**Long-bed CO2 laser cutter and engraver**

**Who needs it, and why**
- Sign makers, shopfitters and stonemasons who work on pieces too long for a cabinet machine.
- Each machine is built to order for one customer and put together in that customer's workshop. Volume: 20 a year.

**Goals**
- The beam reaches 4.5 m x 1.4 m without anyone moving the work.
- Anything up to 1400 x 900 mm is done in one continuous pass. Longer lines may be joined, within 0.5 mm.
- 3 m of the reach supports flat sheet, and 1.8 m of that allows through cuts. One person slides sheets on from one end without an edge catching.
- The other end takes pieces up to 350 mm thick, over 1.4 m of reach.

**Performance**
- Beam power: 80 W.
- Engraving speed: 700 mm/s.
- Move to the next area: under 12 s.
- Sheet: up to 35 mm thick and 50 kg per square metre.

**Site and transport**
- Floor space: 7.5 x 3 m, with service doors open.
- Mass: 1000 kg at most. Rolled aside by hand when empty, then levelled.
- No rigid piece or delivered assembly measures more than 2.6 m in length, width or height.
- Indoor workshop, 10 to 35 °C, with dust and smoke.

**Connections**
- Single-phase 230 V from a 16 A IEC 60309 socket; 1200 W for the machine itself.
- The workshop supplies the chiller (8 mm bore hoses), assist air at 0.3 bar (6 mm hose) and extraction (150 mm hose hung from the ceiling).

**Safety**
- Class 1 to IEC 60825-1 with covers shut.
- Opening a cover takes the laser off the mains. Releasing an emergency stop starts nothing.

**Design reasoning**

**Length against floor space**

The reach is long, but one pass is only 1400 x 900 mm. If the sheet moves past a fixed cabinet, a 4.5 m piece sticks out 3.6 m on first one side of the 0.9 m field, then the other: 8.1 m, where 7.5 m is allowed. If a gantry runs the whole bed with the tube standing still, the beam path changes by 4.5 + 1.4 = 5.9 m. A sealed tube's beam spreads roughly 3 mm per metre, so it would grow 18 mm and overfill a 20 mm lens.

I therefore put tube, mirrors and a 1400 x 900 gantry in one carriage that steps along the bed. Its path changes by only 2.3 m. The carriage runs 4160 mm between its limit sensors; with the 900 mm field, the reach is 5060 x 1400 mm. The price is a carriage open underneath.

**Three zones on a bed that comes apart**

The bed is three welded sections, each 2200 mm long and about 2.35 m wide over its cable tray. The left one is an open well, 2080 x 1830 mm. Thick pieces stand in it on packing on the floor, 600 mm below sheet level, so the bed bears none of their weight. The end ties lie behind panels, so a tie across the middle would carry a piece alone: the piece could tip, and a stone of 1400 x 1400 x 350 mm, about 1850 kg, would bend the tie past yield. The well therefore has none. The middle one has open cross bars at 220 mm pitch. Each bar, and the tie beyond them, has a bent steel ramp toward the deck, which reaches 20 mm down and lifts a drooping sheet's edge. The right one has the same bars under a 1.5 mm steel deck, with bars and ties sunk by that thickness, so sheets slide on without a step.

At each joint, two M10 bolts a side clamp post to post through welded sleeves, and two 12 mm dowels take the shear. With 3.5 kN on two dowels of 113 mm², that is 15 MPa.

A 30 x 60 x 1.5 mm bar carries 50 kg/m² over 1830 mm. That is 108 N/m, a moment of 45 N m and 11 MPa.

**Moving the carriage square**

I take the carriage as 250 kg. Reaching 100 mm/s in 0.2 s needs 125 N plus friction. One motor with a cross shaft would be simpler to keep square, but the pinion axis is at 586.5 mm and the bars' tops are at 600, so the shaft would run through the bars. Each side gets its own 4.5 N m stepper, a 5:1 belt and a 20-tooth, module 1.5 pinion. Holding torque gives 4.5 x 5 / 0.015 = 1500 N a side; I rate it at 600 N running and 1350 N peak. A home sensor on each side squares the carriage at every start.

At 1350 N the tooth force is 1350 / cos 20° = 1437 N, acting 19.5 mm outside the first bearing. That bends the 12 mm journal with 28 N m, or 165 MPa; the 20 N m of torque brings it to about 195 MPa, well below C45's yield. The shaft turns, so fatigue counts too: at 600 N the sharp step beside the bearing sees 58 MPa, and even three times that is under C45's limit of roughly 250 MPa. The same bearing sees 1437 x 61.5 / 42 = 2.1 kN, plus about 0.1 kN from the belt, close to the 2.4 kN static rating usual for a 6001. It is the tightest point of the drive.

The racks hang teeth down, so dust falls away. Rails and racks sit on steel seats milled after the sections are welded and dowelled, because welding pulls them out of line.

**Two light axes inside**

The beam with its head is about 12 kg. Reaching 330 mm/s in 0.05 s takes 79 N; a 2.2 N m motor through 3:1 is rated at 200 N. One cross shaft drives both ends, since here nothing is in its way. The head is about 1.2 kg. Reaching 700 mm/s within 35 mm takes 8 N plus friction, against 70 N from a 1.2 N m motor through 2:1.

The beam is a 60 x 40 mm aluminium extrusion. Its rail is held by 13 nuts in a T-slot. Tapped holes would have to match the rail's pattern over 1440 mm; sliding nuts find it themselves.

**Beam path and focus**

An 80 W tube, 80 x 1600 mm, lies across the rear bay in lined vees that shift 5 mm each way in height and sideways. Three 25 mm mirrors bring the beam to a lens of 63.5 mm focal length. The lens tube slides 40 mm and locks with a thumb screw, which covers sheet from 0 to 40 mm thick. A motorised focus would add mass to the fast head for a setting made once per job.

The laser supply sits under the tube, 140 mm along from its high-voltage terminal, so that lead is short and never flexes.

**Covers, smoke and stopping**

A front flap on gas struts gives access to the head, and a door on each side opens the service bays. Windows and roof pane are acrylic, which absorbs this wavelength. The pane's corner screws are 834 mm from its middle. Over 25 K they need 834 x 0.00007 x 25 = 1.5 mm of play, which their 6.5 mm holes just give.

Fumes pass through slots in the partition and a duct under the tube to a 150 mm spigot. Coded switches on flap and doors drop the laser's own contactor. Four stop buttons cut drives, laser and controller; reset, homing and start must follow.

**Processes for twenty a year**

Frames are sawn tube, welded. Covers are laser-cut sheet, bent or rolled. Motor, bearing and idler plates are milled from aluminium plate, and round optical parts are turned. None of these needs a mould. The beam alone needs a die, and uses only 32 m of profile a year. Motors, rails, racks, belts, optics and electrics are catalogue parts.

**Cables and hoses**

Mains, data, stop loop, earth, air and two water hoses run through one 6.55 m chain along the near side. Two small chains serve beam and head.

**Assembly and service**

The sections are bolted up, reamed, milled, painted, then parted for delivery. On site they are joined and levelled, and rails and racks go on. Each long rail comes in butted lengths of 1905, 1980 and 1905 mm, with a screw on both sides of each butt. The chassis is lowered onto the blocks, and the bench-built drives are hung and meshed. Tube, gantry, electrics and covers follow. Apart from the laser supply, the power units, drivers and controller sit behind the near door. The tube's ends reach 110 mm into both side covers, so changing it means taking off one of those as well as the rear cover.

**Check against the brief**

Not yet in the model below: the cabin, rollers, mirror protection and hose connectors asked for here. They must be in it before release.

Reach: met, 5060 x 1400 mm. Single pass: met, 1400 x 900 mm. Joins within 0.5 mm: to be tested; pinion play is 0.15 mm and one full motor step is 0.09 mm. Sheet support: met, 3.5 m within reach. Through cuts: met, 2.08 m between the ties; over the deck, cutting needs a spacer under the sheet. Sliding sheets on: missed for the heaviest. At 50 kg/m², 3 x 1.4 m weighs 210 kg and at a friction of 0.3 takes 620 N, too much for one person; deck and bars need retractable rollers. Edges pass over the flush deck and the ramps, down to 1 mm acrylic. That weighs 11.7 N/m² and has a bending stiffness of 0.25 N m, so over a 190 mm gap its edge dips 11.7 x 0.19^4 / (4 x 0.25) = 0.015 m: it would catch on a plain bar, but meets the 20 mm ramp. Limper sheet may still catch, and needs deeper ramps. Thick pieces: met, 350 mm over 1.55 m of reach, on 250 mm of packing. Every piece must be packed up level to sheet height to be in focus, and can tip unless the packing reaches under its edges.

Beam power: met at the tube, 80 W. At the far corner the lens is 3.1 m from the tube, where the beam nears the 14 mm bores, so power there is to be tested; if they clip it, a collimator must follow the tube. Engraving: met on the drive's rating, 700 mm/s, over the middle 1330 mm; the head speeds up and slows down in the outer 35 mm at each side. Next area: met, 900 mm in just over 9 s. Sheet: met for 40 mm and, in strength, for 50 kg/m²: the tube that carries the bars' near ends bears 449 N/m over 2.08 m, which is 28 MPa. It could sag over 2 mm when fully loaded if its welded ends gave no help, so focus there is to be tested, and a prop set on the middle lower tie if it blurs.

Floor space: met without the cabin, 6.7 x 2.6 m shut and about 2.7 m wide with the doors open. Mass: still open. The estimate is 850 to 940 kg without the cabin and rollers, which leaves as little as 60 kg of the 1000 for what they add; to be weighed. Walls and roof round 7.5 x 3 m, only 0.98 m high, weigh 116 kg in 1 mm aluminium. So at 940 kg the bed must get lighter, or the customer, not yet asked, must say whether the cabin counts. Rolling and levelling: met without the cabin, with eight 500 kg casters and eight feet: at 3% rolling resistance, 940 kg takes 280 N, a push for two; the cabin must open to let the machine out. Transport: met, 2.35 m, given cabin panels under 2.6 m. Temperature: met for the roof pane; the whole machine is to be tested. Dust and smoke: still open; the electrics get filtered air, but the bare mirrors need shields or an air purge. Supply: met, 230 V, plug and 1200 W. With a 480 W motor supply the full outputs would add up to 480 + 77 + 616 = 1173 W before losses, and draw 1303 W at 90% efficiency. The one fitted gives 240 W, for 933 / 0.9 = 1037 W, or 1166 W if efficiency is only 80%; whether that feeds all four drives is to be tested. Exhaust: met, 150 mm. Water and air: not complete. At the bed's entry plate, the water hoses need barbed 8 mm connectors with clips, and the air hose a 6 mm push-in connector; none is in the model yet. Cover interlock and restart: met by the circuit's layout, to be proved on the first machine.

Class 1: missed. A 50 mm gap under the carriage lets out light and some smoke, so the machine needs a fenced, ventilated area. Sockets for a gate switch are fitted. The fence must come with the machine, as a closed cabin that also keeps people off the moving carriage, its gate on the stop loop, and a stop button, start and reset outside with a view of the whole inside. Whether 7.5 x 3 m still suffices, and how the hose from the ceiling follows the carriage through the cabin, has to be worked out.

Other weak spots: the drives have no encoders or brakes, so a stop loses position and the job. The seats need a gantry mill that takes the whole 6.6 m bed. Between the middle and right sections' feet the bed spans 2820 mm, with a bolted joint at its middle. Its dip as the carriage passes is to be measured, and the pull on the lower bolts worked out; either may call for feet beside the joint.

design.py (build123d, millimetres) builds the pieces and their assembly, and ends with product, the parts list, where each made piece names the folder of its shop programs. Its other words: bodies: what moves as one, the first standing still; joins: how the copies of a body hold; joints: a tree, each at 0 in the pose drawn; stops: copies that meet at the end of a range; loops: pins that close a linkage; couples: gears, screws, belts and cables; springs: their two ends; cables: drawn only; order: each copy with the way it comes from, and how far; show: about six seconds of the product at work; carries: the load of its use; yearly: how many are made in a year; spec: the ratings, loads, sizes and flows of such a product; drives: what moves each axis; tools: tool points with their payload. Part 1 of 5:

FILE: design.py
"""Long-bed CO2 laser cutter: an open-bottomed 1400 x 900 engraver that steps along a 6.6 m welded bed."""

import functools
import itertools
import math
from contextlib import contextmanager

from build123d import *


X, Y, Z = Vector(1, 0, 0), Vector(0, 1, 0), Vector(0, 0, 1)
CUT = Mode.SUBTRACT
SIDES = {"near": -1, "far": 1}
CLEAR = {3: 3.4, 3.5: 4, 4: 4.5, 5: 5.5, 6: 6.6, 8: 9, 10: 11}  # clearance holes
WIDE = {3: 4, 4: 5, 5: 6}  # the same, where a weldment places the screws
PITCH = {3: 0.5, 4: 0.7, 5: 0.8, 6: 1, 8: 1.25, 10: 1.5, 16: 2}
M6_SINK = (11, 7)
CLINCH = {3: 4.2, 4: 5.4}  # holes for self-clinching nuts
PILOT = 2.8  # hole for an ST3.5 tapping screw
SHEET, TRAY_T = 1.5, 2  # covers; trays and brackets
EDGE_BREAK = 0.3  # chamfer on the cut edges of sheet that a hand meets
PANEL_RIMS, PLATE_RIMS, CHEEK_RIMS, TRAY_RIMS = (Z,), (Z, -Z), (X, -X), (X, -X, Z)  # the sides that have it; a panel's back lies on the frame
POD_RIMS, COVER_RIMS, FLAP_RIMS, WINDOW_RIMS = (Y, -Y, -Z), (Y, -Y, -Z, -X), (Y, -Y, -Z, X), (-X,)

# Bed: three bolted sections
SECTION, BED_W = 2200, 2200
SECTIONS = (-SECTION, 0, SECTION)
POST, POST_WALL, TIE_WALL, UPPER_H = 60, 3, 2, 80
BED_LOW, BED_TOP = 120, 600
SIDE_Y, END_X, INNER_Y = (BED_W - POST) / 2, (SECTION - POST) / 2, BED_W / 2 - POST
LOWER_Z, UPPER_Z = BED_LOW + POST / 2, BED_TOP - UPPER_H / 2
POST_H = BED_TOP - UPPER_H - BED_LOW - POST
POST_Z = BED_LOW + POST + POST_H / 2
JOINT_BOLTS, CRUSH_TUBE, CRUSH_HOLE = (-130, 130), 18, 18.5
JOINT_DOWELS, DOWEL = (-70, 70), 12  # reamed through both posts once the sections are bolted up
VENT, STEM_HOLE = 5, 18
BAY_X, PANEL_T, PANEL_H = END_X / 2, 1, 376
PANEL_SCREW_Z, SIDE_PANEL_SCREWS, CROSS_PANEL_SCREWS = 180, (-400, 400), (-900, 0, 900)
STRINGER_Y, STRINGER_SCREWS = -820, (-850, -250, 250, 850)
BAR_W, BAR_H, BAR_WALL, BAR_PITCH, BARS = 30, 60, 1.5, 220, 9
BAR_L = INNER_Y - STRINGER_Y - POST / 2
RAMP = (21, 15)  # how far down a sheet ramp's slope and foot reach
DECK_W, DECK_T, STEP_L, STEP_EDGE, STEP_T = 2 * INNER_Y - 2, 1.5, 1740, 1048, 2
DECK_LEDGE = 30
DECK_LEDGE_Y = DECK_LEDGE / 2 - INNER_Y
CASTER_X, FOOT_X, CASTER_Y, CASTER_PLATE_T, FOOT_PLATE_T = 490, 310, 1055, 12, 16
CASTER_HOLES, CASTER_TOP_T = [(x, y) for x in (-40, 40) for y in (-30, 30)], 6
SUPPORTS = ((-1, 1), (-1,), (1,))  # the halves of each section that have a caster and a foot
TRAY_Y, TRAY_Z, TRAY_L, TRAY_W, TRAY_H, BRACKET, BRACKET_L = -1180, 370, SECTION - END_X, 100, 34, 30, 135  # the trays meet on the brackets
STOP_BOX, STOP_BOX_Y, STOP_BOX_SCREWS, STOP_BOX_GLANDS, GLAND_L = (68, 53), 950, (-41, 41), (-16, 16), 18  # on the left end
MUSHROOM = (40, 28)

# U axis: HGR20 rails, module 1.5 racks
SEAT_W, SEAT_H, SHOULDER_H = 50, 20, 3
SEAT_Y, SEAT_TOP = (BED_W - SEAT_W) / 2, BED_TOP + SEAT_H
U_TRAVEL, U_RAIL_L, RAIL_PITCH = 4200, 5790, 60
GUIDE_20 = dict(rail=(20, 17.5), screw=5, hole=6, sink=(9.5, 8.5), block=(78, 44, 30), holes=(36, 32), depth=6)
GUIDE_15 = dict(rail=(15, 15), screw=4, hole=4.5, sink=(7.5, 5.3), block=(62, 34, 28), holes=(26, 26), depth=5)
U_RAIL_SCREWS = [2 * RAIL_PITCH * k for k in range(-24, 25)] + [-17 * RAIL_PITCH, 17 * RAIL_PITCH]  # the last two are beside the rail's butts, at 990 from its middle
MODULE, PINION_TEETH, BACKLASH = 1.5, 20, 0.15
RACK, RACK_TEETH, RACKS, RACK_HOLE_PITCH, RACK_HOLE_Z = 20, 255, 4, 88, 12
TOOTH = math.pi * MODULE
RACK_SCREWS = [round((n - 1.5) * RACK_TEETH * TOOTH + (k - 6.5) * RACK_HOLE_PITCH, 1) for n in range(RACKS) for k in range(14)]
PINION_R = MODULE * PINION_TEETH / 2
PINION_Z = BED_TOP + MODULE - PINION_R
STOP_L, STOP_W, STOP_H, STOP_SCREWS = 70, 20, 40, (34, 58)
BUFFER, BUFFER_L, BUFFER_Z, STRIKER, STRIKER_STEP = 20, 30, 29, 20, 1  # the carriage halts a buffer's length short of the stop block
U_SENSORS = {"home": -60, "front limit": -20, "rear limit": 20}  # from the carriage's middle
U_SENSOR_Y, SENSOR_PLATE_T, OVERRUN = 1039, 8, 20  # a limit trips so far before its buffer
U_FLAG, U_FLAG_Z, U_FLAG_SCREWS, U_FLAG_SCREW_Z, U_FLAG_PLAY = (100, 30), (3, 21), (-30, 30), 10, 10  # heights above the bed
U_FLAG_X = U_TRAVEL / 2 + U_SENSORS["rear limit"] - OVERRUN + U_FLAG[0] / 2

# Carriage: x from its front face, y from its middle, z from the floor. It is open underneath, so beam and belts need a fenced area
CAR_X, CAR_L, CAR_W, CAR_LOW, CAR_TOP, CAR_R = -155, 1540, 2200, 650, 970, 50
CAR_H, CAR_MID = CAR_TOP - CAR_LOW, CAR_L / 2
POD_W, GAP = 410, 2
POD_Y = CAR_W / 2 - POD_W
RIB_T, RIB_W = 4, 45
FLAP_LOW, FLAP_AXIS, FLAP_HINGES, FLAP_OPEN = 662, (192, 974), (-560, 0, 560), 100
WINDOW, WINDOW_Y, WINDOW_Z, PANE_T = (610, 150), 340, 807, 5
WINDOW_STUDS = [(y, z) for y in (-280, 0, 280) for z in (-86, 86)]
FLAP_RIB_Y, STRUT_FOOT, STRUT_HEAD, STRUT_EYE = 660, (22, 775), (140, 925), 20
STRUT_Y = (FLAP_RIB_Y + POD_Y) / 2
STRUT_L = math.dist(STRUT_FOOT, STRUT_HEAD)
ROOF_X, ROOF_FLANGE, ROOF_SCREWS, ROOF_SCREW_Z = (194, 1286), 28, (300, 740, 1180), 952
PANE, PANE_X = (1056, 1356), 754
PANE_SCREWS = [(x, y) for x in (-510, 0, 510) for y in (-660, 0, 660)]
DOOR_L, DOOR_Z, DOOR_R, DOORWAY_L, DOORWAY_Z = 1456, (684, 940), 30, 1420, (688, 925)
DOOR_AXIS_Z, DOOR_HINGES, LOCKS, LOCK_Z, STIFFENER, STIFFENER_Z = 683, (-620, 0, 620), (-435, 435), 906, 20, 830
STIFFENER_L, DOOR_OPEN = DOORWAY_L - 60, 101
STAY_X, STAY_LUG, STAY_PIN = -692, (40, 26), 16
STAY_FOOT, STAY_HEAD = (CAR_TOP - SHEET - STAY_PIN - DOOR_AXIS_Z, -110), (70, -STAY_PIN)  # up from the hinge line, out from the wall
STAY_L = math.dist(STAY_FOOT, STAY_HEAD)
DOOR_PAD, DOOR_PADS_X, DOOR_PAD_OUT = (10, 3), (-60, 60), 107
LID_HINGE = dict(length=50, leaf=24, holes=(15, 15))
DOOR_HINGE = dict(length=40, leaf=18, holes=(12, 12))
HINGE_T, PANEL_HOLE = 4, 22.3
BOX_OUT, BOX_SHOULDER, BOX_Z = 205, 120, (420, 540, 664)
METER, METER_CUT, METER_Y, METER_Z = (96, 48), (92, 45), 1000, 855  # IEC 61554
BUTTONS_X, BUTTONS_Y = (1210, 1270), -1030

# Chassis
TUBE, TUBE_WALL, BEARER_WALL, PAD_T = 40, 4, 6, 10
SKIM = 1.5  # the Y bearers are welded in so much high, and milled level with the block pads as datum
FRAME_Z = CAR_LOW + PAD_T + TUBE / 2
DECK_Z = FRAME_Z + TUBE / 2
FRONT_X, MID_X, REAR_X = SHEET + TUBE / 2, 1310, CAR_L - SHEET - TUBE / 2
CROSS_L, SILL_Y, BEARER_Y = 2190, 1020, 820
U_BLOCKS_X = (130, 1410)
STOP_X = U_TRAVEL / 2 + CAR_MID + BUFFER_L
RECESS, RECESS_R, RECESS_Y = (120, 28, 30), 8, 580  # for the fingers, behind the flap's edge: length, height, depth
POD_SCREWS, COVER_SCREWS, PARTITION_SCREWS = (740, 960, 1060), (-600, 0, 600), (-700, -250, 250, 700)
FLOOR_SCREWS = (200, 770, 1200)
WALL_X = MID_X - TUBE / 2 - SHEET
LEDGE_SCREW_X = 1308
DUCT_W, DUCT_LOW, DUCT_HIGH, DUCT_STEP_X, SPIGOT_D, SPIGOT_L, SPIGOT_Z = 300, 70, 200, 1465, 150, 50, 805

# U drive: x along the bed, y up, z outward from the bed's side, about the pinion
PLATE_T, HANGER_Z, SPACER_L, SPIGOT = 12, 24, 34, (10, 4)
MOTOR_PLATE_Z = HANGER_Z + PLATE_T + SPACER_L
HANGER_W, HANGER_LOW, EAR_H, EAR_T, EAR_SCREW_DROP = 160, -161, 25, 10, 14
HANGER_SCREWS = [(x, CAR_LOW - EAR_SCREW_DROP - PINION_Z) for x in (-48, 48)]
SPACERS = [(x, y) for x in (-68, 68) for y in (25, -145)]
BOX_SCREWS = (-10, -110)
U_TEETH, U_CENTRES, U_BELT_Z = (15, 75), 115, 58
NEMA_34 = dict(size=86, holes=69.6, pilot=73, shaft=12.7, out=32, screw=6, hole=6.5, flange=10)
NEMA_23 = dict(size=57, holes=47.14, pilot=38.1, shaft=8, out=24, screw=5, hole=5.2, flange=5)
MOTOR_L, MOTOR_PLAY = dict(U=80, Y=82, X=56), 4
BEARING, INNER_RING, SHAFT, RING_T = (28, 8), 17.1, 12, 2  # 6001
RING_BORE, BEARING_SEAT, JOURNAL, SLIP = SHAFT + 0.2, BEARING[0] - 0.02, SHAFT + 0.01, SHAFT - 0.04  # seat N7, pinion journal k6, bonded shafts e7
FLOATING_SEAT, END_FLOAT = BEARING[0] + 0.01, 0.5  # H7: the pinion's outer bearing slides in the motor plate
KEY, KEY_L, KEY_Z, KEY_DEPTH = 4, 20, 54, 2.5

# Y and X axes
Y_TRAVEL, Y_FRONT, Y_POSE, X_TRAVEL, X_POSE = 900, 185, 300, 1400, 450
OVERTRAVEL = 10  # at the home end, so that the field, counted from the sensor's trip, lies clear of both bumpers
Y_STROKE, X_STROKE = Y_TRAVEL + OVERTRAVEL, X_TRAVEL + OVERTRAVEL
Y_MID, X_MID = Y_FRONT + Y_STROKE / 2, OVERTRAVEL / 2
Y_RAIL_L, X_RAIL_L = Y_STROKE + GUIDE_15["block"][0], X_STROKE + GUIDE_15["block"][0]
Y_RAIL_SCREWS = [s * RAIL_PITCH * (k + 0.5) for s in (-1, 1) for k in (1, 3, 5, 7)]
X_RAIL_SCREWS = [2 * RAIL_PITCH * k for k in range(-6, 7)]
BEAM_W, BEAM_H, BEAM_L, BEAM_WALL, BEAM_LAND, X_RAIL_X = 60, 40, 1590, 3, 6, -10
SLOT_NUT, SLOT_MOUTH, SLOT_LIP, SLOT_W, SLOT_DEPTH, SLOT_WALL = (8, 12, 4), 5, 2, 8.6, 7, 2.2  # the X rail's nuts slide in a T-slot, and so find its holes
Y_IDLER_X, Y_SHAFT_X, X_PULLEY_Y = 80, 1240, 760
BELT_W, BELT_T, BELT_Z, PULLEY_TEETH, PULLEY_UP = 15, 1.4, 22, 24, 15.5
Y_TEETH, X_TEETH, CENTRES = (20, 60), (20, 40), 72.5
MOUNT_T, MOUNT_W, MOUNT_LOW = 10, 60, -50
MOUNT_Y = -PULLEY_UP - TUBE / 2
MOUNT_SCREWS = (-18, 18)
JACK_AT, JACK_SCREWS, JACK_L = 45, (-9, 9), 25
BUMPER, BUMPER_H, BUMPER_OFF = 14, 15, 9.5
HOME_AT, FLAG_DROP_AT, FLAG_L, FLAG_GAP = 48, 34, 60, 2.5  # from the middle of a block that stands at its bumper
SENSOR, SENSOR_L, SENSOR_HOLES = 18, 36, (19, 29)
CLAMP, CLAMP_GROOVE = (36, 34), (BELT_W + 2.5, BELT_T - 0.2)
CLAMP_TEETH, CLAMP_TOOTH = [3 * (k - 4.5) for k in range(10)], (2, 1.2)  # grooves for HTD 3M teeth
COUPLING_Y, COUPLING_L, SHAFT_GAP = -730, 40, 4  # the motor belt is changed through this gap
HUB_Z = 14  # from a belt's middle to its pulley's set screw
FLAT_IN, FLAT_L, FLAT_DEPTH, MOTOR_FLAT = 4, 8, 0.25, 0.5  # flats for the set screws
SHAFT_TIP = (SLIP - 0.6, 0.8)  # lead-in: diameter, length
SHAFT_OUT = BELT_Z + HUB_Z + FLAT_IN
SHAFT_END = BEARER_Y + TUBE / 2 + SHAFT_OUT
SHAFTS = {  # length, places of the flats
    "Y stub shaft": (SHAFT_END + COUPLING_Y - SHAFT_GAP / 2, (FLAT_IN, TUBE + 2 * SHAFT_OUT - FLAT_IN)),
    "Y cross shaft": (SHAFT_END - COUPLING_Y - SHAFT_GAP / 2, (FLAT_IN,)),
    "X shaft": (BEAM_W + 2 * SHAFT_OUT, (FLAT_IN, BEAM_W + 2 * SHAFT_OUT - FLAT_IN)),
}
CARRIER_T, BEAM_SCREWS, X_TRAY_SCREWS, CLAMP_SCREWS = 8, (740, 765), (-600, 0, 600), (-12, 12)
END_PLATE_Z = DECK_Z + GUIDE_15["block"][2]
BEAM_Z = END_PLATE_Z + CARRIER_T
BEAM_TOP = BEAM_Z + BEAM_H
HEAD_PLATE_Z = BEAM_TOP + GUIDE_15["block"][2]

# Optics
RAY_Z, RAY_Y, HEAD_X = 842, 870, -55
LASER_D, LASER_L, LASER_X, SADDLES_Y, LINER = 80, 1600, 1414, (-400, 400), 3
SADDLE_T, SADDLE_W, SADDLE_LOW, SADDLE_SCREWS = 16, 136, -110, [(-25, -90), (25, -90)]
CAP_SCREWS, CAP_GAP, CAP_H, CAP_PIN_L = (-60, 60), 10, 27, 50
CAP_SPRING_D, CAP_SPRING_WIRE, CAP_SPRING_FREE, CAP_SPRING_L = 12, 1.2, 28, CAP_PIN_L - CAP_GAP / 2 - CAP_H  # 21 to 37 N each, on tubes of 78 to 82
TUBE_FOOT_T, SADDLE_FEET, SADDLE_FEET_OFF, TUBE_PLAY, TUBE_JACK_L = 3, (-55, 55), -18, 10, 40  # the tube shifts 5 each way, in height and sideways
MIRROR, CELL_D, CELL_T, CELL_LIP, CELL_THREAD, SPRING_L = (25, 3), 48, 12, 1.5, 27, 8
CELL_PCD = 41
CELL_SCREWS, CELL_LOCKS = ([tuple(spot.position)[:2] for spot in PolarLocations(CELL_PCD / 2, 3, start)] for start in (0, 60))  # three pull, three push
SPANNER_HOLE = 1.5
SPRING_D, SPRING_WIRE, SPRING_FREE = 5.6, 0.8, 9.5
STAND, STAND_T, STAND_W, STAND_DROP, POST_D = (40, 60), 5, 86, 35, 20
STAND_SCREWS, STAND_PLAY, STAND_WINDOW = (-33, 33), 6, 30
FIRST_POSTS, SECOND_POSTS = ([(X * v).rotate(Axis.Z, angle) for v in STAND_SCREWS] for angle in (-45, 45))
STAND_BACK = CELL_T - CELL_LIP + SPRING_L + STAND_T
HOUSING_W, HOUSING_DROP, RAY_BORE, SLEEVE_SCREWS = 48, RAY_Z - HEAD_PLATE_Z - CARRIER_T, 14, (-19.5, 19.5)
SLEEVE_D, SLEEVE_L, SLEEVE_FLANGE, LOCK_DROP = 30, 76, (47, 6), 68
FOCAL, Z_RANGE, LENS = 63.5, (-10, 30), (20, 2)
FOCUS_Z = BED_TOP - Z_RANGE[0]
LENS_Z = FOCUS_Z + FOCAL
LENS_TUBE_D, LENS_TUBE_BORE, LENS_TUBE_TOP, KEYWAY_R = 22, 15, 98, 9.5
BARREL_D, BARREL_Z, NOZZLE_THREAD, NOZZLE_TIP, AIR_Z = 28, (-30, 20), 16, -57.5, -10
POINTER_BEND, POINTER_TILT, POINTER_AT = 17, -48, 12  # its dot meets the beam at the focus

# Cable chains
U_CHAIN = dict(width=76, height=30, radius=55, pitch=50, side=6, bar=3)
SMALL_CHAIN = dict(width=26, height=15, radius=38, pitch=25, side=2.5, bar=1.5)
U_LOOP_X, U_ANCHOR_X, U_CHAIN_END, ARM_Z, ARM_T = 2370, -3080, 1630, 576, 5
ARM_NOTCH, ARM_GUSSET = SEAT_TOP + BUFFER_Z + BUFFER / 2 + 5 - ARM_Z, 45  # the chain arm passes over rack and buffer
Y_CHAIN_Y, Y_LOOP, Y_CHAIN_END, Y_ANCHOR_X = -903, -125, 67.5, 1010
X_CHAIN_X, X_LOOP, X_CHAIN_END, X_ANCHOR_Y = 90, 160, 0, -590
U_CHAIN_SCREWS, SMALL_CHAIN_SCREWS = (-27, 27), (-7, 7)
Y_TRAY_W = 34
GRIP_X, GRIP_H, GRIP_SCREWS = U_ANCHOR_X - 14, 26, (-37, 37)

# Electrics: place on the bulkhead (x, z), then width, height, depth
BULKHEAD_Y, BULKHEAD_TOP, FLOOR_EDGE = -925, 962, 1094
UNITS = {
    "controller": ((165, 840), (190, 120, 32)),
    "X driver": ((450, 850), (75, 98, 34)),
    "Y driver": ((540, 850), (75, 98, 34)),
    "near U driver": ((645, 845), (97, 129, 52)),
    "far U driver": ((760, 845), (97, 129, 52)),
    "logic supply": ((880, 845), (97, 129, 30)),
    "motor supply": ((1005, 834), (115, 215, 50)),
    "filter": ((1370, 860), (50, 70, 32)),
}
EAR = 7  # from a unit's case to its screw
BOARD, BOARD_AT, BOARD_T, STANDOFF, HEADER_H = (140, 100), (335, 850), 1.6, 10, 10
BOARD_HOLES = [(x, y) for x in (-65, 0, 65) for y in (-45, 45)]
PLUG_ROWS = {
    -34: {"supply": -58, "logic": -46, "enable": -34, "protect": -22, "flap": -10, "near door": 10, "far door": 30, "pointer": 54},
    34: {"stop": -58, "far stop": -44, "bed stop": -30, "reset": -16, "coil": -2, "laser coil": 12, "flow": 26, "lamp": 40, "fan": 54},
}
BOARD_PLUGS = {name: (x, y) for y, row in PLUG_ROWS.items() for name, x in row.items()}
DIN_AT, DIN_L, DIN_SCREWS = (1195, 850), 240, (-110, 110)
DIN_PLACES = {"terminals": -50, "contactor": 5, "breaker": 55, "laser contactor": 88}
GROMMET_D, BULKHEAD_WAYS = 32, ((1215, 745), (1400, 745), (1480, 740), (1345, 745))
PARTITION_WAYS = ((1000, 865), (1048, 808))
FLOOR_WAY, FRONT_WAY = (910, 1068), (70, -975)
LASER_SUPPLY, LASER_SUPPLY_Y = (180, 160, 86), -560
LASER_SUPPLY_SCREWS = (-55, 55)
KEYPAD, KEYPAD_AT, STOP_AT, RESET_AT, KEY_AT, FAR_STOP_AT = (140, 96), (-800, 855), (-850, 750), (-785, 750), (-735, 750), (1030, 780)
FAN, FAN_HOLES, FAN_AT, FAN_SLOTS, FILTER_SEAT = 120, 105, (-1010, 855), range(-45, 46, 10), 4
ENTRY_AT, ENTRY_SCREWS = (-1012, 740), (-58, 58)
SERVICES = {  # diameter, place in the entry plate, place in the chain
    "earth": (3, -46, -29), "mains": (7, -37, -22), "data": (6, -24, -14), "air": (6, -11, -7), "water in": (11, 5, 3), "water out": (11, 26, 15), "stop": (5, 42, 25),
}
SERVICE_X, SERVICE_Z, PLUG_D = -3280, 430, 52
FLOW_AT, FLOW_SCREWS = (-700, 900), (-16, 16)
LAMP_L, LAMP_Z = 900, 915
GUARD, GUARD_HOLES, GUARD_GAP = (36, 26, 13), [(-11, 19), (11, 19)], 4  # a guard switch and its magnet have the same case
FLAP_SWITCH_X, FLAP_SWITCH_Z, DOOR_SWITCH_Z = 4.5, DECK_Z + 32, DOORWAY_Z[1] + 1
FLAP_MAGNET_Z = FLAP_SWITCH_Z + GUARD_GAP
SWITCH_BRACKET, SWITCH_BRACKET_SCREWS = (38, 48, 22), [(33, y) for y in (-17, 17)]  # foot, width, height
EARTH_STUD, EARTH_AT, BED_EARTH_AT, DOOR_EARTH_AT = 5, (1290, 780), (10, 22), (-200, 32)
FLOOR_EARTH_X, ROOF_EARTH_X, FLAP_EARTH_X, LID_EARTH_Y = 80, 245, 120, -440


# ---------------------------------------------------------------- features


def at(point, z=Z, x=None):
    """A place whose own z (and x) axis point as given."""
    return Location(Plane(Vector(point), x_dir=x, z_dir=z))


def block(xs, ys, zs, mode=Mode.ADD):
    with Locations((sum(xs) / 2, sum(ys) / 2, sum(zs) / 2)):
        Box(abs(xs[1] - xs[0]), abs(ys[1] - ys[0]), abs(zs[1] - zs[0]), mode=mode)


def both(size, middle=0):
    return middle - size / 2, middle + size / 2


def square(x, y=None):
    return [(a, b) for a in both(x) for b in both(y or x)]


def rods(d, starts, way, length, mode=Mode.ADD):
    with Locations(*[at(p, way) for p in starts]):
        Cylinder(d / 2, length, align=(Align.CENTER, Align.CENTER, Align.MIN), mode=mode)


def holes(d, starts, way, depth):
    rods(d, starts, way, depth, CUT)


def slots(d, play, points, depth, turn=0):
    """Slots up from z = 0 that let a screw of clearance d shift by play."""
    with BuildSketch() as sketch:
        with Locations(*points):
            SlotCenterToCenter(play, d, rotation=turn)
    extrude(sketch.sketch, depth, mode=CUT)


def outline(corners, plane=Plane.XY):
    """A sketch through corners (u, v) or (u, v, radius)."""
    with BuildSketch(plane) as sketch:
        Polygon(*[c[:2] for c in corners], align=None)
        for corner in corners:
            if len(corner) > 2:
                fillet(sketch.vertices().sort_by_distance((*corner[:2], 0))[0], corner[2])
    return sketch.sketch


def prism(corners, span, plane=Plane.XY, mode=Mode.ADD):
    extrude(outline(corners, plane.offset(span[0])), span[1] - span[0], dir=plane.z_dir, mode=mode)


def rounded(us, vs, r):
    return [(us[0], vs[0], r), (us[1], vs[0], r), (us[1], vs[1], r), (us[0], vs[1], r)]


def folded(line, t):
    """The section of a bent sheet: one face runs along line, the metal lies to its left; a third number is an inside radius other than t."""
    points = [Vector(p[:2]) for p in line]
    ways = [(b - a).normalized() for a, b in zip(points, points[1:])]
    face, back = [], []
    for k, p in enumerate(points):
        before, after = ways[max(k - 1, 0)], ways[min(k, len(ways) - 1)]
        q = p + Z.cross(before + after) * (t / (1 + before.dot(after)))
        r, turn = line[k][2] if len(line[k]) > 2 else t, before.cross(after).Z
        radii = ((), ()) if abs(turn) < 1e-9 else ((r + t,), (r,)) if turn > 0 else ((r,), (r + t,))
        face.append((p.X, p.Y, *radii[0]))
        back.append((q.X, q.Y, *radii[1]))
    return face + back[::-1]


def turned(profile, mode=Mode.ADD):
    """Revolves corners (diameter, z) about z."""
    revolve(outline([(d / 2, z) for d, z in profile], Plane.XZ), Axis.Z, mode=mode)


def hexagon(flats, span, mode=Mode.ADD):
    with BuildSketch(Plane.XY.offset(span[0])) as sketch:
        RegularPolygon(flats / 2, 6, major_radius=False)
    extrude(sketch.sketch, span[1] - span[0], mode=mode)


def box_tube(w, h, wall, span, plane):
    prism(rounded(both(w), both(h), 1.5 * wall), span, plane)
    prism(rounded(both(w - 2 * wall), both(h - 2 * wall), wall / 2), span, plane, CUT)


def polar(r, degrees):
    return r * math.cos(math.radians(degrees)), r * math.sin(math.radians(degrees))


def tapped(d, mouths, way, depth):
    """Blind threads, with the tap drill three pitches deeper."""
    holes(d, mouths, way, depth)
    holes(d - PITCH[d], mouths, way, depth + 3 * PITCH[d])


def rims(part, way, windows=False):
    """The outlines of the flat faces that lie furthest out that way, or those of their windows."""
    faces = part.faces().filter_by(Axis((0, 0, 0), way)).group_by(Axis((0, 0, 0), way))[-1]
    return [wire for face in faces for wire in (face.inner_wires() if windows else [face.outer_wire()]) if len(wire.edges()) > 1]


def break_edges(part, ways, size, windows=()):
    """Chamfers a sheet's rims and windows on these sides; size 0 leaves it as cut."""
    if size:
        wires = [wire for way in ways for wire in rims(part, way)] + [wire for way in windows for wire in rims(part, way, True)]
        chamfer(list(dict.fromkeys(edge for wire in wires for edge in wire.edges())), size)


# ---------------------------------------------------------------- bed

PANEL_HOLES_X = [bay + x for bay in (-BAY_X, BAY_X) for x in SIDE_PANEL_SCREWS]


def make_upper_member():
    with BuildPart() as p:
        box_tube(POST, UPPER_H, POST_WALL, both(SECTION), Plane.YZ)
        holes(3, [(x, POST / 2, POST_Z + PANEL_SCREW_Z - UPPER_Z) for x in PANEL_HOLES_X], -Y, POST_WALL)
    return p.part


def make_lower_member():
    with BuildPart() as p:
        box_tube(POST, POST, POST_WALL, both(SECTION), Plane.YZ)
        holes(3, [(x, POST / 2, POST_Z - PANEL_SCREW_Z - LOWER_Z) for x in PANEL_HOLES_X], -Y, POST_WALL)
        holes(STEM_HOLE, [(x, 0, -POST / 2) for x in (-FOOT_X, FOOT_X)], Z, POST_WALL)  # for the feet's stems
    return p.part


def make_post():
    with BuildPart() as p:
        box_tube(POST, POST, POST_WALL, both(POST_H), Plane.XY)
        holes(VENT, [(0, POST / 2, 0)], -Y, POST_WALL)  # weld vent
    return p.part


def make_joint_post():
    """Its +x wall meets the next section."""
    with BuildPart() as p:
        box_tube(POST, POST, POST_WALL, both(POST_H), Plane.XY)
        holes(CRUSH_HOLE, [(-POST / 2, 0, z) for z in JOINT_BOLTS], X, POST_WALL)
        holes(CLEAR[10], [(POST / 2, 0, z) for z in JOINT_BOLTS], -X, POST_WALL)
        holes(DOWEL, [(-POST / 2, 0, z) for z in JOINT_DOWELS], X, POST)
    return p.part


def make_crush_sleeve():  # welded into a post, it brings the bolt's force onto the inside of the mating wall
    with BuildPart() as p:
        rods(CRUSH_TUBE, [(-POST / 2, 0, 0)], X, POST)
        holes(CLEAR[10], [(-POST / 2, 0, 0)], X, POST)
    return p.part


def make_upper_tie():
    with BuildPart() as p:
        box_tube(POST, UPPER_H, TIE_WALL, both(2 * INNER_Y), Plane.YZ)
        holes(PILOT, [(x, POST / 2, POST_Z + PANEL_SCREW_Z - UPPER_Z) for x in CROSS_PANEL_SCREWS], -Y, TIE_WALL)
        holes(PILOT, [(x + u, -POST / 2, 0) for x in both(2 * STOP_BOX_Y) for u in STOP_BOX_SCREWS], Y, TIE_WALL)
    return p.part


def make_lower_tie():
    with BuildPart() as p:
        box_tube(POST, POST, TIE_WALL, both(2 * INNER_Y), Plane.YZ)
        holes(PILOT, [(x, POST / 2, POST_Z - PANEL_SCREW_Z - LOWER_Z) for x in CROSS_PANEL_SCREWS], -Y, TIE_WALL)
    return p.part


def make_stringer():
    with BuildPart() as p:
        box_tube(POST, POST, TIE_WALL, both(SECTION - 2 * POST), Plane.YZ)
        holes(PILOT, [(x, 0, POST / 2) for x in STRINGER_SCREWS], -Z, TIE_WALL)
    return p.part


def make_deck_ledge():
    with BuildPart() as p:
        box_tube(DECK_LEDGE, DECK_LEDGE, TIE_WALL, both(SECTION - 2 * POST), Plane.YZ)
        holes(PILOT, [(x, 0, DECK_LEDGE / 2) for x in STRINGER_SCREWS], -Z, TIE_WALL)
    return p.part


def make_cross_bar():
    with BuildPart() as p:
        box_tube(BAR_W, BAR_H, BAR_WALL, both(BAR_L), Plane.YZ)
        holes(VENT, [(0, 0, -BAR_H / 2)], Z, BAR_WALL)  # weld vent
    return p.part


def make_sheet_ramp():
    """Lifts the drooping edge of a sheet that comes from the deck. Its foot is welded to a bar's side at x = 0; its bend ends 0.5 below the bar's top, at z = 0."""
    (slope, foot), peak = RAMP, SHEET * (math.sqrt(2) - 1) - 0.5
    with BuildPart() as p:
        prism(folded([(SHEET, -foot), (SHEET, peak), (SHEET + peak + slope, -slope)], SHEET), both(BAR_L - 20), Plane.XZ)
    return p.part


SHOULDER_Y = SEAT_Y - SIDE_Y + GUIDE_20["rail"][0] / 2


def rail_seat(middle):
    """The bar that carries rail and rack on the near side of the section about x = middle.
    Top, shoulder and outer face are milled along the welded and dowelled bed; the rack is set flush with the top."""
    within = lambda xs: [x - middle for x in xs if abs(x - middle) < SECTION / 2]
    at_ends = lambda x, steps: within([end * (x + u) for end in (-1, 1) for u in steps])
    with BuildPart() as p:
        block(both(SECTION), both(SEAT_W), (0, SEAT_H))
        block(both(SECTION), (SHOULDER_Y, SEAT_W / 2), (SEAT_H, SEAT_H + SHOULDER_H))  # the HGR20 rail's reference edge
        holes(5, [(x, SEAT_Y - SIDE_Y) for x in within(U_RAIL_SCREWS)], Z, SEAT_H)
        mouths = [(x, -SEAT_W / 2, RACK_HOLE_Z) for x in within(RACK_SCREWS)]
        tapped(6, mouths, Y, 10)
        if middle:
            holes(6, [(x, SEAT_Y - SIDE_Y) for x in at_ends(STOP_X, STOP_SCREWS)], Z, SEAT_H)
            tapped(4, [(x, SEAT_W / 2, U_FLAG_SCREW_Z) for x in at_ends(U_FLAG_X, U_FLAG_SCREWS)], -Y, 8)
    return p.part


def make_left_seat():
    return rail_seat(SECTIONS[0])


def make_middle_seat():
    return rail_seat(SECTIONS[1])


def make_right_seat():
    return rail_seat(SECTIONS[2])


def make_caster_plate():
    with BuildPart() as p:
        block(both(110), both(90), (0, CASTER_PLATE_T))
        holes(8, CASTER_HOLES, Z, CASTER_PLATE_T)
    return p.part


def make_foot_plate():
    with BuildPart() as p:
        block(both(60), both(40), (0, FOOT_PLATE_T))
        holes(16, [(0, 0)], Z, FOOT_PLATE_T)
    return p.part


def make_tray_bracket():
    with BuildPart() as p:
        box_tube(BRACKET, BRACKET, TIE_WALL, (0, BRACKET_L), Plane.XY)
    return p.part


FIRST_TRAY_X = SECTIONS[0] - TRAY_L / 2
U_ANCHOR_HOLES = [(U_ANCHOR_X + U_CHAIN["pitch"] / 2 - FIRST_TRAY_X, y) for y in U_CHAIN_SCREWS]
GRIP_HOLES = [(GRIP_X - FIRST_TRAY_X, y) for y in GRIP_SCREWS]


def tray_channel(length):
    prism(folded([(-TRAY_W / 2, TRAY_H), (-TRAY_W / 2, 0), (TRAY_W / 2, 0), (TRAY_W / 2, TRAY_H)], TRAY_T), both(length), Plane.YZ)


def make_chain_tray(edge=EDGE_BREAK):
    with BuildPart() as p:
        tray_channel(TRAY_L)
        holes(CLINCH[4], U_ANCHOR_HOLES + GRIP_HOLES, Z, TRAY_T)
        break_edges(p.part, TRAY_RIMS, edge)
    return p.part


def make_short_chain_tray(edge=EDGE_BREAK):
    with BuildPart() as p:
        tray_channel(SECTION - TRAY_L)
        break_edges(p.part, TRAY_RIMS, edge)
    return p.part


def make_service_plate():  # where mains, data, air and water come in
    high = SERVICE_Z - TRAY_Z - TRAY_T
    with BuildPart() as p:
        prism(folded([(0, high + 22), (0, 0), (35, 0)], TRAY_T), both(140), Plane.XZ)
        for side in SIDES.values():
            block((0, 35), (side * 44, side * 70), (0, high - 22), CUT)
        prism(rounded(both(98), both(18, high), 3), (0, TRAY_T), Plane.YZ, CUT)
        holes(PILOT, [(0, y, high) for y in ENTRY_SCREWS], X, TRAY_T)
        holes(EARTH_STUD, [(0, *BED_EARTH_AT)], X, TRAY_T)
    return p.part


def make_side_panel(edge=EDGE_BREAK):
    with BuildPart() as p:
        prism(rounded(both(END_X - POST - 10), both(PANEL_H), 3), (0, PANEL_T))
        holes(WIDE[3], [(x, y) for x in SIDE_PANEL_SCREWS for y in both(2 * PANEL_SCREW_Z)], Z, PANEL_T)
        break_edges(p.part, PANEL_RIMS, edge)
    return p.part


def make_cross_panel(edge=EDGE_BREAK):
    with BuildPart() as p:
        prism(rounded(both(2 * INNER_Y - 10), both(PANEL_H), 3), (0, PANEL_T))
        holes(CLEAR[3.5], [(x, -PANEL_SCREW_Z) for x in CROSS_PANEL_SCREWS], Z, PANEL_T)
        slots(CLEAR[3.5], 2 * DECK_T, [(x, PANEL_SCREW_Z - DECK_T / 2) for x in CROSS_PANEL_SCREWS], PANEL_T, 90)  # the tie under the deck lies lower
        break_edges(p.part, PANEL_RIMS, edge)
    return p.part


def make_deck_sheet(edge=EDGE_BREAK):
    with BuildPart() as p:
        prism(rounded(both(SECTION / 2 - 1), both(DECK_W), 3), (0, DECK_T))
        holes(CLEAR[3.5], [(x - SECTION / 4, DECK_LEDGE_Y) for x in STRINGER_SCREWS[2:]], Z, DECK_T)
        break_edges(p.part, PANEL_RIMS, edge)
    return p.part


def make_step_plate(edge=EDGE_BREAK):
    with BuildPart() as p:
        prism(rounded((-SECTION / 2, STEP_L - SECTION / 2), (-STEP_EDGE - STRINGER_Y, POST / 2), 3), (0, STEP_T))
        holes(CLEAR[3.5], [(x, 0) for x in STRINGER_SCREWS[:3]], Z, STEP_T)
        break_edges(p.part, PLATE_RIMS, edge)
    return p.part


def make_stop_block():
    """Stands at the rail's end, with its buffer toward -x."""
    with BuildPart() as p:
        block((0, STOP_L), both(STOP_W), (0, STOP_H))
        holes(CLEAR[6], [(x, 0) for x in STOP_SCREWS], Z, STOP_H)
        holes(M6_SINK[0], [(x, 0, STOP_H) for x in STOP_SCREWS], -Z, M6_SINK[1])
        tapped(6, [(0, 0, BUFFER_Z)], X, 17)
    return p.part


def make_u_flag():
    """Target of the home and limit sensors, on a seat's inner face; the covers pass 29 above it."""
    low, top = U_FLAG_Z
    with BuildPart() as p:
        prism(folded([(low, 0), (top, 0), (top, U_FLAG[1])], TRAY_T), both(U_FLAG[0]), Plane.YZ)
        slots(CLEAR[4], U_FLAG_PLAY, [(x, U_FLAG_SCREW_Z) for x in U_FLAG_SCREWS], TRAY_T)  # these square the carriage
    return p.part


# ---------------------------------------------------------------- chassis


def end_tube(way):
    """A cross tube along y; way: the side, along x, that the covers are screwed to."""
    box_tube(TUBE, TUBE, TUBE_WALL, both(CROSS_L), Plane.XZ)
    holes(4, [(way * TUBE / 2, s * y, 0) for y in POD_SCREWS for s in (-1, 1)], -way * X, TUBE_WALL)


def make_front_tube():
    with BuildPart() as p:
        end_tube(-1)
        holes(4, [(0, Y_CHAIN_Y, TUBE / 2)], -Z, TUBE_WALL)
        holes(4, [(x - FRONT_X, y, TUBE / 2) for x, y in SWITCH_BRACKET_SCREWS], -Z, TUBE_WALL)
        for y in both(2 * RECESS_Y):
            prism(rounded(both(RECESS[0], y), (-TUBE, RECESS[1] - TUBE / 2), RECESS_R), (-TUBE / 2, RECESS[2] - TUBE / 2), Plane.YZ, CUT)
    return p.part


def make_rear_tube():
    with BuildPart() as p:
        end_tube(1)
        holes(4, [(TUBE / 2, y, 0) for y in COVER_SCREWS], -X, TUBE_WALL)
        holes(4, [(0, LASER_SUPPLY_Y + y, TUBE / 2) for y in LASER_SUPPLY_SCREWS], -Z, TUBE_WALL)
    return p.part


def make_middle_tube():
    with BuildPart() as p:
        box_tube(TUBE, TUBE, TUBE_WALL, both(2 * SILL_Y - TUBE), Plane.XZ)
        holes(4, [(-TUBE / 2, y, 0) for y in PARTITION_SCREWS], X, TUBE_WALL)
        holes(4, [(0, y, TUBE / 2) for y in (Y_CHAIN_Y, *(LASER_SUPPLY_Y + y for y in LASER_SUPPLY_SCREWS))], -Z, TUBE_WALL)
    return p.part


def make_sill():
    with BuildPart() as p:
        box_tube(TUBE, TUBE, TUBE_WALL, both(REAR_X - FRONT_X - TUBE), Plane.YZ)
        holes(4, [(x - CAR_MID, 0, TUBE / 2) for x in FLOOR_SCREWS], -Z, TUBE_WALL)
    return p.part


Y_BUMPERS = [(x, -BUMPER_OFF) for x in both(Y_RAIL_L + BUMPER)]
Y_SENSOR_X = Y_STROKE / 2 + HOME_AT


def bearer(side):
    """Carries a Y rail, with the idler and shaft plates on its outer face; the near one has the motor and the home sensor too."""
    top, face = TUBE / 2, side * TUBE / 2
    with BuildPart() as p:
        box_tube(TUBE, TUBE, BEARER_WALL, (FRONT_X + TUBE / 2 - Y_MID, MID_X - TUBE / 2 - Y_MID), Plane.YZ.shift_origin((0, 0, SKIM)))
        split(bisect_by=Plane.XY.offset(top), keep=Keep.BOTTOM)
        holes(4, [(x, 0, top) for x in Y_RAIL_SCREWS], -Z, BEARER_WALL)
        holes(5, [(x, y, top) for x, y in Y_BUMPERS], -Z, BEARER_WALL)
        holes(5, [(x - Y_MID + u, face, 0) for x in (Y_IDLER_X, Y_SHAFT_X) for u in MOUNT_SCREWS], -side * Y, BEARER_WALL)
        holes(4, [(Y_IDLER_X + JACK_AT - Y_MID, face, z) for z in JACK_SCREWS], -side * Y, BEARER_WALL + 1)
        if side < 0:
            holes(5, [(Y_SHAFT_X - Y_MID + u, -face, 0) for u in MOUNT_SCREWS], -Y, BEARER_WALL)
            holes(3, [(Y_SENSOR_X + x, 0, top) for x in SENSOR_HOLES], -Z, BEARER_WALL)
    return p.part


def make_near_bearer():
    return bearer(-1)


def make_far_bearer():
    return bearer(1)


def make_short_bearer():
    with BuildPart() as p:
        box_tube(TUBE, TUBE, BEARER_WALL, (MID_X + TUBE / 2 - LASER_X, REAR_X - TUBE / 2 - LASER_X), Plane.YZ)
        holes(5, [(x, 0, TUBE / 2) for x in SADDLE_FEET], -Z, BEARER_WALL)
    return p.part


def make_mirror_bearer():
    with BuildPart() as p:
        block((MID_X + TUBE / 2 - LASER_X, REAR_X - TUBE / 2 - LASER_X), both(2 * TUBE), (-PAD_T, 0))
        holes(8, FIRST_POSTS, -Z, PAD_T)
    return p.part


def make_bay_floor():
    """Shuts the tube and its high-voltage lead off from below."""
    with BuildPart() as p:
        prism(rounded((MID_X, REAR_X), both(2 * SILL_Y - TUBE - 10), 3), (-SHEET, 0))
        slots(6, 60, [(LASER_X, LASER_SUPPLY_Y + y) for y in range(-70, 71, 20)], -SHEET)  # the laser supply's cooling air leaves here, and a leak drains
    return p.part


def make_block_pad():
    """All four are faced in one plane and drilled after welding."""
    with BuildPart() as p:
        block(both(80), (-26, SIDE_Y - SILL_Y + TUBE / 2), (0, PAD_T))
        holes(WIDE[5], square(*GUIDE_20["holes"]), Z, PAD_T)  # HGH20CA block
    return p.part


def make_drive_pad():
    with BuildPart() as p:
        block(both(150), (-HANGER_Z, BED_W / 2 - SILL_Y + TUBE / 2), (0, PAD_T))
    return p.part


def make_sensor_plate():
    """Lies under a drive pad, with z down and y inward from the sensors' ends; it serves either side.
    Its underside is faced and tapped after welding, with the block pads as datum."""
    places = sorted({way * x for x in U_SENSORS.values() for way in (-1, 1)})
    with BuildPart() as p:
        block(both(140), (0, 35), (0, SENSOR_PLATE_T))
        holes(3, [(x, y) for x in places for y in SENSOR_HOLES], Z, SENSOR_PLATE_T)
    return p.part


def make_switch_bracket():
    """Stands on the front tube between the windows, and holds the flap's guard switch with its active edge up, facing the magnet's."""
    (foot, width, high), front = SWITCH_BRACKET, FLAP_SWITCH_X - SHEET
    with BuildPart() as p:
        prism(folded([(front, high), (front, 0), (front + foot, 0)], SHEET), both(width), Plane.XZ)
        holes(4, [(front, u, FLAP_SWITCH_Z - DECK_Z - v) for u, v in GUARD_HOLES], X, SHEET)
        holes(CLEAR[4], SWITCH_BRACKET_SCREWS, Z, SHEET)
    return p.part


def make_striker():
    """Meets the buffer, flush with the pod's face at x = 0; its origin is level with the covers' lower edge."""
    with BuildPart() as p:
        block((0, TUBE), both(STRIKER), (PAD_T - STRIKER, PAD_T))
        block((0, SHEET), both(STRIKER), (-STRIKER_STEP, PAD_T), CUT)
    return p.part


def make_drive_ear():
    """Hangs from a drive pad and passes over the rack; its origin is between its screws."""
    with BuildPart() as p:
        block(both(130), (EAR_SCREW_DROP - EAR_H, EAR_SCREW_DROP), (0, EAR_T))
        holes(8, [(x, 0) for x, _ in HANGER_SCREWS], Z, EAR_T)
    return p.part


U_END_HOLES = [(U_CHAIN_END + U_CHAIN["pitch"] / 2 - CAR_L, y) for y in U_CHAIN_SCREWS]


def make_chain_arm():
    """Tows the U chain; its origin is on the rear face, above the chain's middle."""
    top, reach, half = DECK_Z - ARM_Z, -POD_SCREWS[1] - TRAY_Y + 15, U_CHAIN["width"] / 2
    with BuildPart() as p:
        prism(folded([(0, top), (0, 0), (U_CHAIN_END - CAR_L + 50, 0)], ARM_T), (-reach, half), Plane.XZ)
        prism([(half, 0), (reach, 0), (reach, ARM_NOTCH), (half + ARM_GUSSET, ARM_NOTCH), (half, ARM_NOTCH - ARM_GUSSET)], (0, 300), Plane.YZ, CUT)
        prism([(-half, 25), (2 * half, top), (-half, top)], (0, ARM_T), Plane.YZ, CUT)
        holes(WIDE[4], [(0, -y - TRAY_Y, FRAME_Z - ARM_Z) for y in POD_SCREWS[1:]], X, ARM_T)
        holes(4, U_END_HOLES, Z, ARM_T)
    return p.part


# ---------------------------------------------------------------- covers


def pod_skin(side):
    """Front, top and rear of a pod in one sheet; its origin is under the front face, at the inner edge."""
    r = CAR_R - SHEET
    prism(folded([(CAR_L, 0), (CAR_L, CAR_H, r), (0, CAR_H, r), (0, 0)], SHEET), sorted((0, -side * POD_W)), Plane.XZ)
    holes(WIDE[4], [(0, side * (y - POD_Y), FRAME_Z - CAR_LOW) for y in POD_SCREWS], X, CAR_L)


def make_near_pod(edge=EDGE_BREAK):
    rear, spot = (CAR_L - SHEET, CAR_L), lambda place, u=0, v=0: (CAR_L, place[0] + POD_Y + u, place[1] - CAR_LOW + v)
    with BuildPart() as p:
        pod_skin(-1)
        holes(PANEL_HOLE, [(x, BUTTONS_Y + POD_Y, CAR_H) for x in BUTTONS_X], -Z, SHEET)
        # Keypad, stop and reset buttons, key switch, fan and cable entry in the rear face
        holes(PANEL_HOLE, [spot(STOP_AT), spot(RESET_AT), spot(KEY_AT)], -X, SHEET)
        for place, (w, h) in ((KEYPAD_AT, (KEYPAD[0] - 20, KEYPAD[1] - 8)), (ENTRY_AT, (98, 18))):
            prism(rounded(both(w, spot(place)[1]), both(h, spot(place)[2]), 1), rear, Plane.YZ, CUT)
        for v in FAN_SLOTS:
            prism(rounded(both(FAN - 32, spot(FAN_AT)[1]), both(6, spot(FAN_AT)[2] + v), 2), rear, Plane.YZ, CUT)
        holes(CLEAR[4], [spot(FAN_AT, u, v) for u, v in square(FAN_HOLES)], -X, SHEET)
        holes(PILOT, [spot(ENTRY_AT, u) for u in ENTRY_SCREWS] + [spot(KEYPAD_AT, u) for u in both(KEYPAD[0] - 9)], -X, SHEET)
        break_edges(p.part, POD_RIMS, edge)
    return p.part


def make_far_pod(edge=EDGE_BREAK):
    with BuildPart() as p:
        pod_skin(1)
        block((0, SHEET), both(METER_CUT[0], METER_Y - POD_Y), both(METER_CUT[1], METER_Z - CAR_LOW), CUT)
        holes(PANEL_HOLE, [(CAR_L, FAR_STOP_AT[0] - POD_Y, FAR_STOP_AT[1] - CAR_LOW)], -X, SHEET)
        break_edges(p.part, POD_RIMS, edge)
    return p.part


def hinge_holes(hinge, places, way):
    """Screw places (along the axis, across it) of the leaves on one side of a row of hinges."""
    return [(place + u, way * hinge["holes"][1]) for place in places for u in both(2 * hinge["holes"][0])]


def make_pod_wall():
    half, top, r, notch = CAR_MID - SHEET, CAR_H - SHEET, CAR_R - SHEET, PAD_T + 1
    with BuildPart() as p:
        prism([(-half, 0), (-78, 0), (-78, notch), (78, notch), (78, 0), (half, 0), (half, top, r), (-half, top, r)], (-SHEET, 0))
        low, high = (z - CAR_LOW for z in DOORWAY_Z)
        prism(rounded(both(DOORWAY_L), (low, high), 15), (-SHEET, 0), mode=CUT)
        holes(PILOT, [(x, DOOR_AXIS_Z - CAR_LOW + v) for x, v in hinge_holes(DOOR_HINGE, DOOR_HINGES, -1)], -Z, SHEET)
        holes(4, [(u, DOOR_SWITCH_Z - CAR_LOW + v) for u, v in GUARD_HOLES], -Z, SHEET)
    return p.part


def make_pod_rib():
    low, top, r = DECK_Z + GAP - CAR_LOW, CAR_H - SHEET, CAR_R - SHEET
    with BuildPart() as p:
        prism([(SHEET, low), (RIB_W, low), (RIB_W, CAR_H - RIB_W, 20), (CAR_L - RIB_W, CAR_H - RIB_W, 20), (CAR_L - RIB_W, low), (CAR_L - SHEET, low), (CAR_L - SHEET, top, r), (SHEET, top, r)], both(RIB_T))
        holes(4, [(x, ROOF_SCREW_Z - CAR_LOW, -RIB_T / 2) for x in ROOF_SCREWS], Z, RIB_T)
        holes(6, [(STRUT_FOOT[0], STRUT_FOOT[1] - CAR_LOW, -RIB_T / 2)], Z, RIB_T)
    return p.part

def make_door(edge=EDGE_BREAK):
    """Its origin is on the pod's wall, level with the hinge line."""
    low, high = (z - DOOR_AXIS_Z for z in DOOR_Z)
    with BuildPart() as p:
        prism([(-DOOR_L / 2, low, 3), (DOOR_L / 2, low, 3), (DOOR_L / 2, high, DOOR_R), (-DOOR_L / 2, high, DOOR_R)], (0, SHEET))
        holes(PILOT, hinge_holes(DOOR_HINGE, DOOR_HINGES, 1), Z, SHEET)
        holes(PANEL_HOLE, [(x, LOCK_Z - DOOR_AXIS_Z) for x in LOCKS], Z, SHEET)
        holes(EARTH_STUD, [DOOR_EARTH_AT], Z, SHEET)
        holes(4, [(u, DOOR_SWITCH_Z - GUARD_GAP - DOOR_AXIS_Z - v) for u, v in GUARD_HOLES], Z, SHEET)
        break_edges(p.part, PLATE_RIMS, edge)
    return p.part


def make_door_stiffener():
    with BuildPart() as p:
        box_tube(STIFFENER, STIFFENER, TIE_WALL, both(STIFFENER_L), Plane.YZ)
    return p.part


def make_stay_lug():
    """About its pin; the edge at -y is welded on."""
    half, top = STAY_LUG[0] / 2, STAY_LUG[1] - STAY_PIN
    with BuildPart() as p:
        prism([(-half, -STAY_PIN), (half, -STAY_PIN), (top, top, 8), (-top, top, 8)], (-RIB_T, 0))
        holes(6, [(0, 0)], -Z, RIB_T)
    return p.part


FLAP_STUDS = [(s * WINDOW_Y + y, WINDOW_Z + z) for s in (-1, 1) for y, z in WINDOW_STUDS]


def make_flap(edge=EDGE_BREAK):
    """Its origin is the middle of the carriage's lower front edge."""
    with BuildPart() as p:
        prism(folded([(FLAP_AXIS[0] - GAP, CAR_H), (0, CAR_H, CAR_R - SHEET), (0, FLAP_LOW - CAR_LOW)], SHEET), both(2 * (POD_Y - GAP)), Plane.XZ)
        for side in SIDES.values():
            prism(rounded(both(WINDOW[0], side * WINDOW_Y), both(WINDOW[1], WINDOW_Z - CAR_LOW), 15), (0, SHEET), Plane.YZ, CUT)
        holes(4, [(0, y, z - CAR_LOW) for y, z in FLAP_STUDS], X, SHEET)
        holes(4, [(0, u, FLAP_MAGNET_Z - CAR_LOW + v) for u, v in GUARD_HOLES], X, SHEET)
        holes(EARTH_STUD, [(FLAP_EARTH_X, LID_EARTH_Y, CAR_H)], -Z, SHEET)
        holes(PILOT, [(FLAP_AXIS[0] + v, y, CAR_H) for y, v in hinge_holes(LID_HINGE, FLAP_HINGES, -1)], -Z, SHEET)
        break_edges(p.part, FLAP_RIMS, edge, WINDOW_RIMS)
    return p.part


def make_flap_rib():
    low, top, back, (x, z) = DECK_Z + 8 - CAR_LOW, CAR_H - SHEET, FLAP_AXIS[0] - 10, STRUT_HEAD
    with BuildPart() as p:
        prism([(SHEET, low), (13, low), (13, STRUT_FOOT[1] - CAR_LOW + 15), (30, CAR_H - RIB_W, 25), (x - 35, CAR_H - RIB_W, 20), (x, z - CAR_LOW - 16, 12), (back, top - 15), (back, top), (SHEET, top, CAR_R - SHEET)], both(RIB_T))
        holes(6, [(x, z - CAR_LOW, -RIB_T / 2)], Z, RIB_T)
    return p.part


def make_window():
    with BuildPart() as p:
        prism(rounded(both(WINDOW[0] + 16), both(WINDOW[1] + 44), 6), (0, PANE_T))
        holes(5.5, WINDOW_STUDS, Z, PANE_T)
    return p.part


def make_roof():
    """A shallow pan, open side down; its origin is the middle of its top."""
    length, middle, corner = ROOF_X[1] - ROOF_X[0], sum(ROOF_X) / 2, 6
    pan = lambda half: folded([(half, -ROOF_FLANGE), (half, 0), (-half, 0), (-half, -ROOF_FLANGE)], SHEET)
    with BuildPart() as p:
        prism(pan(length / 2), both(2 * (POD_Y - corner)), Plane.XZ)
        prism(pan(POD_Y), both(length - 2 * corner), Plane.YZ)
        for ys in ((25, PANE[1] / 2 - 40), (40 - PANE[1] / 2, -25)):
            prism(rounded(both(PANE[0] - 80, PANE_X - middle), ys, 15), (-SHEET, 0), mode=CUT)
        holes(CLEAR[4], [(x - middle, -POD_Y, ROOF_SCREW_Z - CAR_TOP) for x in ROOF_SCREWS], Y, 2 * POD_Y)
        holes(PILOT, [(PANE_X - middle + x, y) for x, y in PANE_SCREWS], -Z, SHEET)
        holes(EARTH_STUD, [(ROOF_EARTH_X - middle, LID_EARTH_Y)], -Z, SHEET)
        holes(PILOT, [(FLAP_AXIS[0] - middle + v, y) for y, v in hinge_holes(LID_HINGE, FLAP_HINGES, 1)], -Z, SHEET)
    return p.part


def make_roof_pane():
    with BuildPart() as p:
        prism(rounded(both(PANE[0]), both(PANE[1]), 10), (0, PANE_T))
        holes(6.5, PANE_SCREWS, Z, PANE_T)  # room to grow in the warm
    return p.part


def make_rear_cover(edge=EDGE_BREAK):
    """Its origin is the middle of the carriage's lower rear edge."""
    with BuildPart() as p:
        prism(folded([(0, 0), (0, CAR_H, CAR_R - SHEET), (ROOF_X[1] + GAP - CAR_L, CAR_H)], SHEET), both(2 * (POD_Y - GAP)), Plane.XZ)
        holes(WIDE[4], [(0, y, FRAME_Z - CAR_LOW) for y in COVER_SCREWS], -X, SHEET)
        holes(CLEAR[3.5], [(LEDGE_SCREW_X - CAR_L, y, CAR_H) for y in COVER_SCREWS], -Z, SHEET)
        holes(SPIGOT_D - 6, [(0, 0, SPIGOT_Z - CAR_LOW)], -X, SHEET)
        break_edges(p.part, COVER_RIMS, edge)
    return p.part


def make_spigot():  # takes the 150 mm exhaust hose, which hangs from runners on the workshop's ceiling
    with BuildPart() as p:
        rods(SPIGOT_D, [(0, 0)], Z, SPIGOT_L)
        holes(SPIGOT_D - 2 * SHEET, [(0, 0)], Z, SPIGOT_L)
    return p.part


def make_partition():  # between the cutting room and the tube's bay
    low, shoulder, top = -TUBE / 2 + GAP, CAR_TOP - RIB_W - 5 - FRAME_Z, CAR_TOP - SHEET - FRAME_Z
    with BuildPart() as p:
        prism(folded([(35, top), (0, top), (0, low)], SHEET), (STIFFENER + 2 * GAP - CAR_W / 2, -BULKHEAD_Y - GAP), Plane.XZ)
        for side in SIDES.values():
            block((0, 35), both(RIB_T + 10, side * (POD_Y + RIB_T / 2)), (shoulder, top), CUT)
            block((0, 35), (side * POD_Y, side * CAR_W / 2), (top - 2 * GAP, top), CUT)
            block((0, SHEET), (side * (BEARER_Y - 28), side * CAR_W / 2), (low, TUBE / 2 + 6), CUT)
        block((0, SHEET), both(Y_TRAY_W + 8, Y_CHAIN_Y), (low, TUBE / 2 + 24), CUT)
        holes(GROMMET_D, [(0, y, z - FRAME_Z) for y, z in PARTITION_WAYS], X, SHEET)
        for y in range(-120, 121, 20):
            prism(rounded(both(15, y), (TUBE / 2 + 8, TUBE / 2 + DUCT_LOW - 8), 3), (0, SHEET), Plane.YZ, CUT)
        holes(PILOT, [(LEDGE_SCREW_X - WALL_X, y, top) for y in COVER_SCREWS], -Z, SHEET)
        holes(30, [(0, RAY_Y, RAY_Z - FRAME_Z)], X, SHEET)
        holes(WIDE[4], [(0, y, 0) for y in PARTITION_SCREWS], X, SHEET)
        holes(PILOT, [(0, y, LAMP_Z - FRAME_Z) for y in both(LAMP_L + 2 * EAR)] + [(0, FLOW_AT[0] + y, FLOW_AT[1] - 22 - FRAME_Z) for y in FLOW_SCREWS], X, SHEET)
    return p.part


DUCT_L, DUCT_STEP = CAR_L - 2 * SHEET - WALL_X, DUCT_STEP_X - WALL_X - SHEET
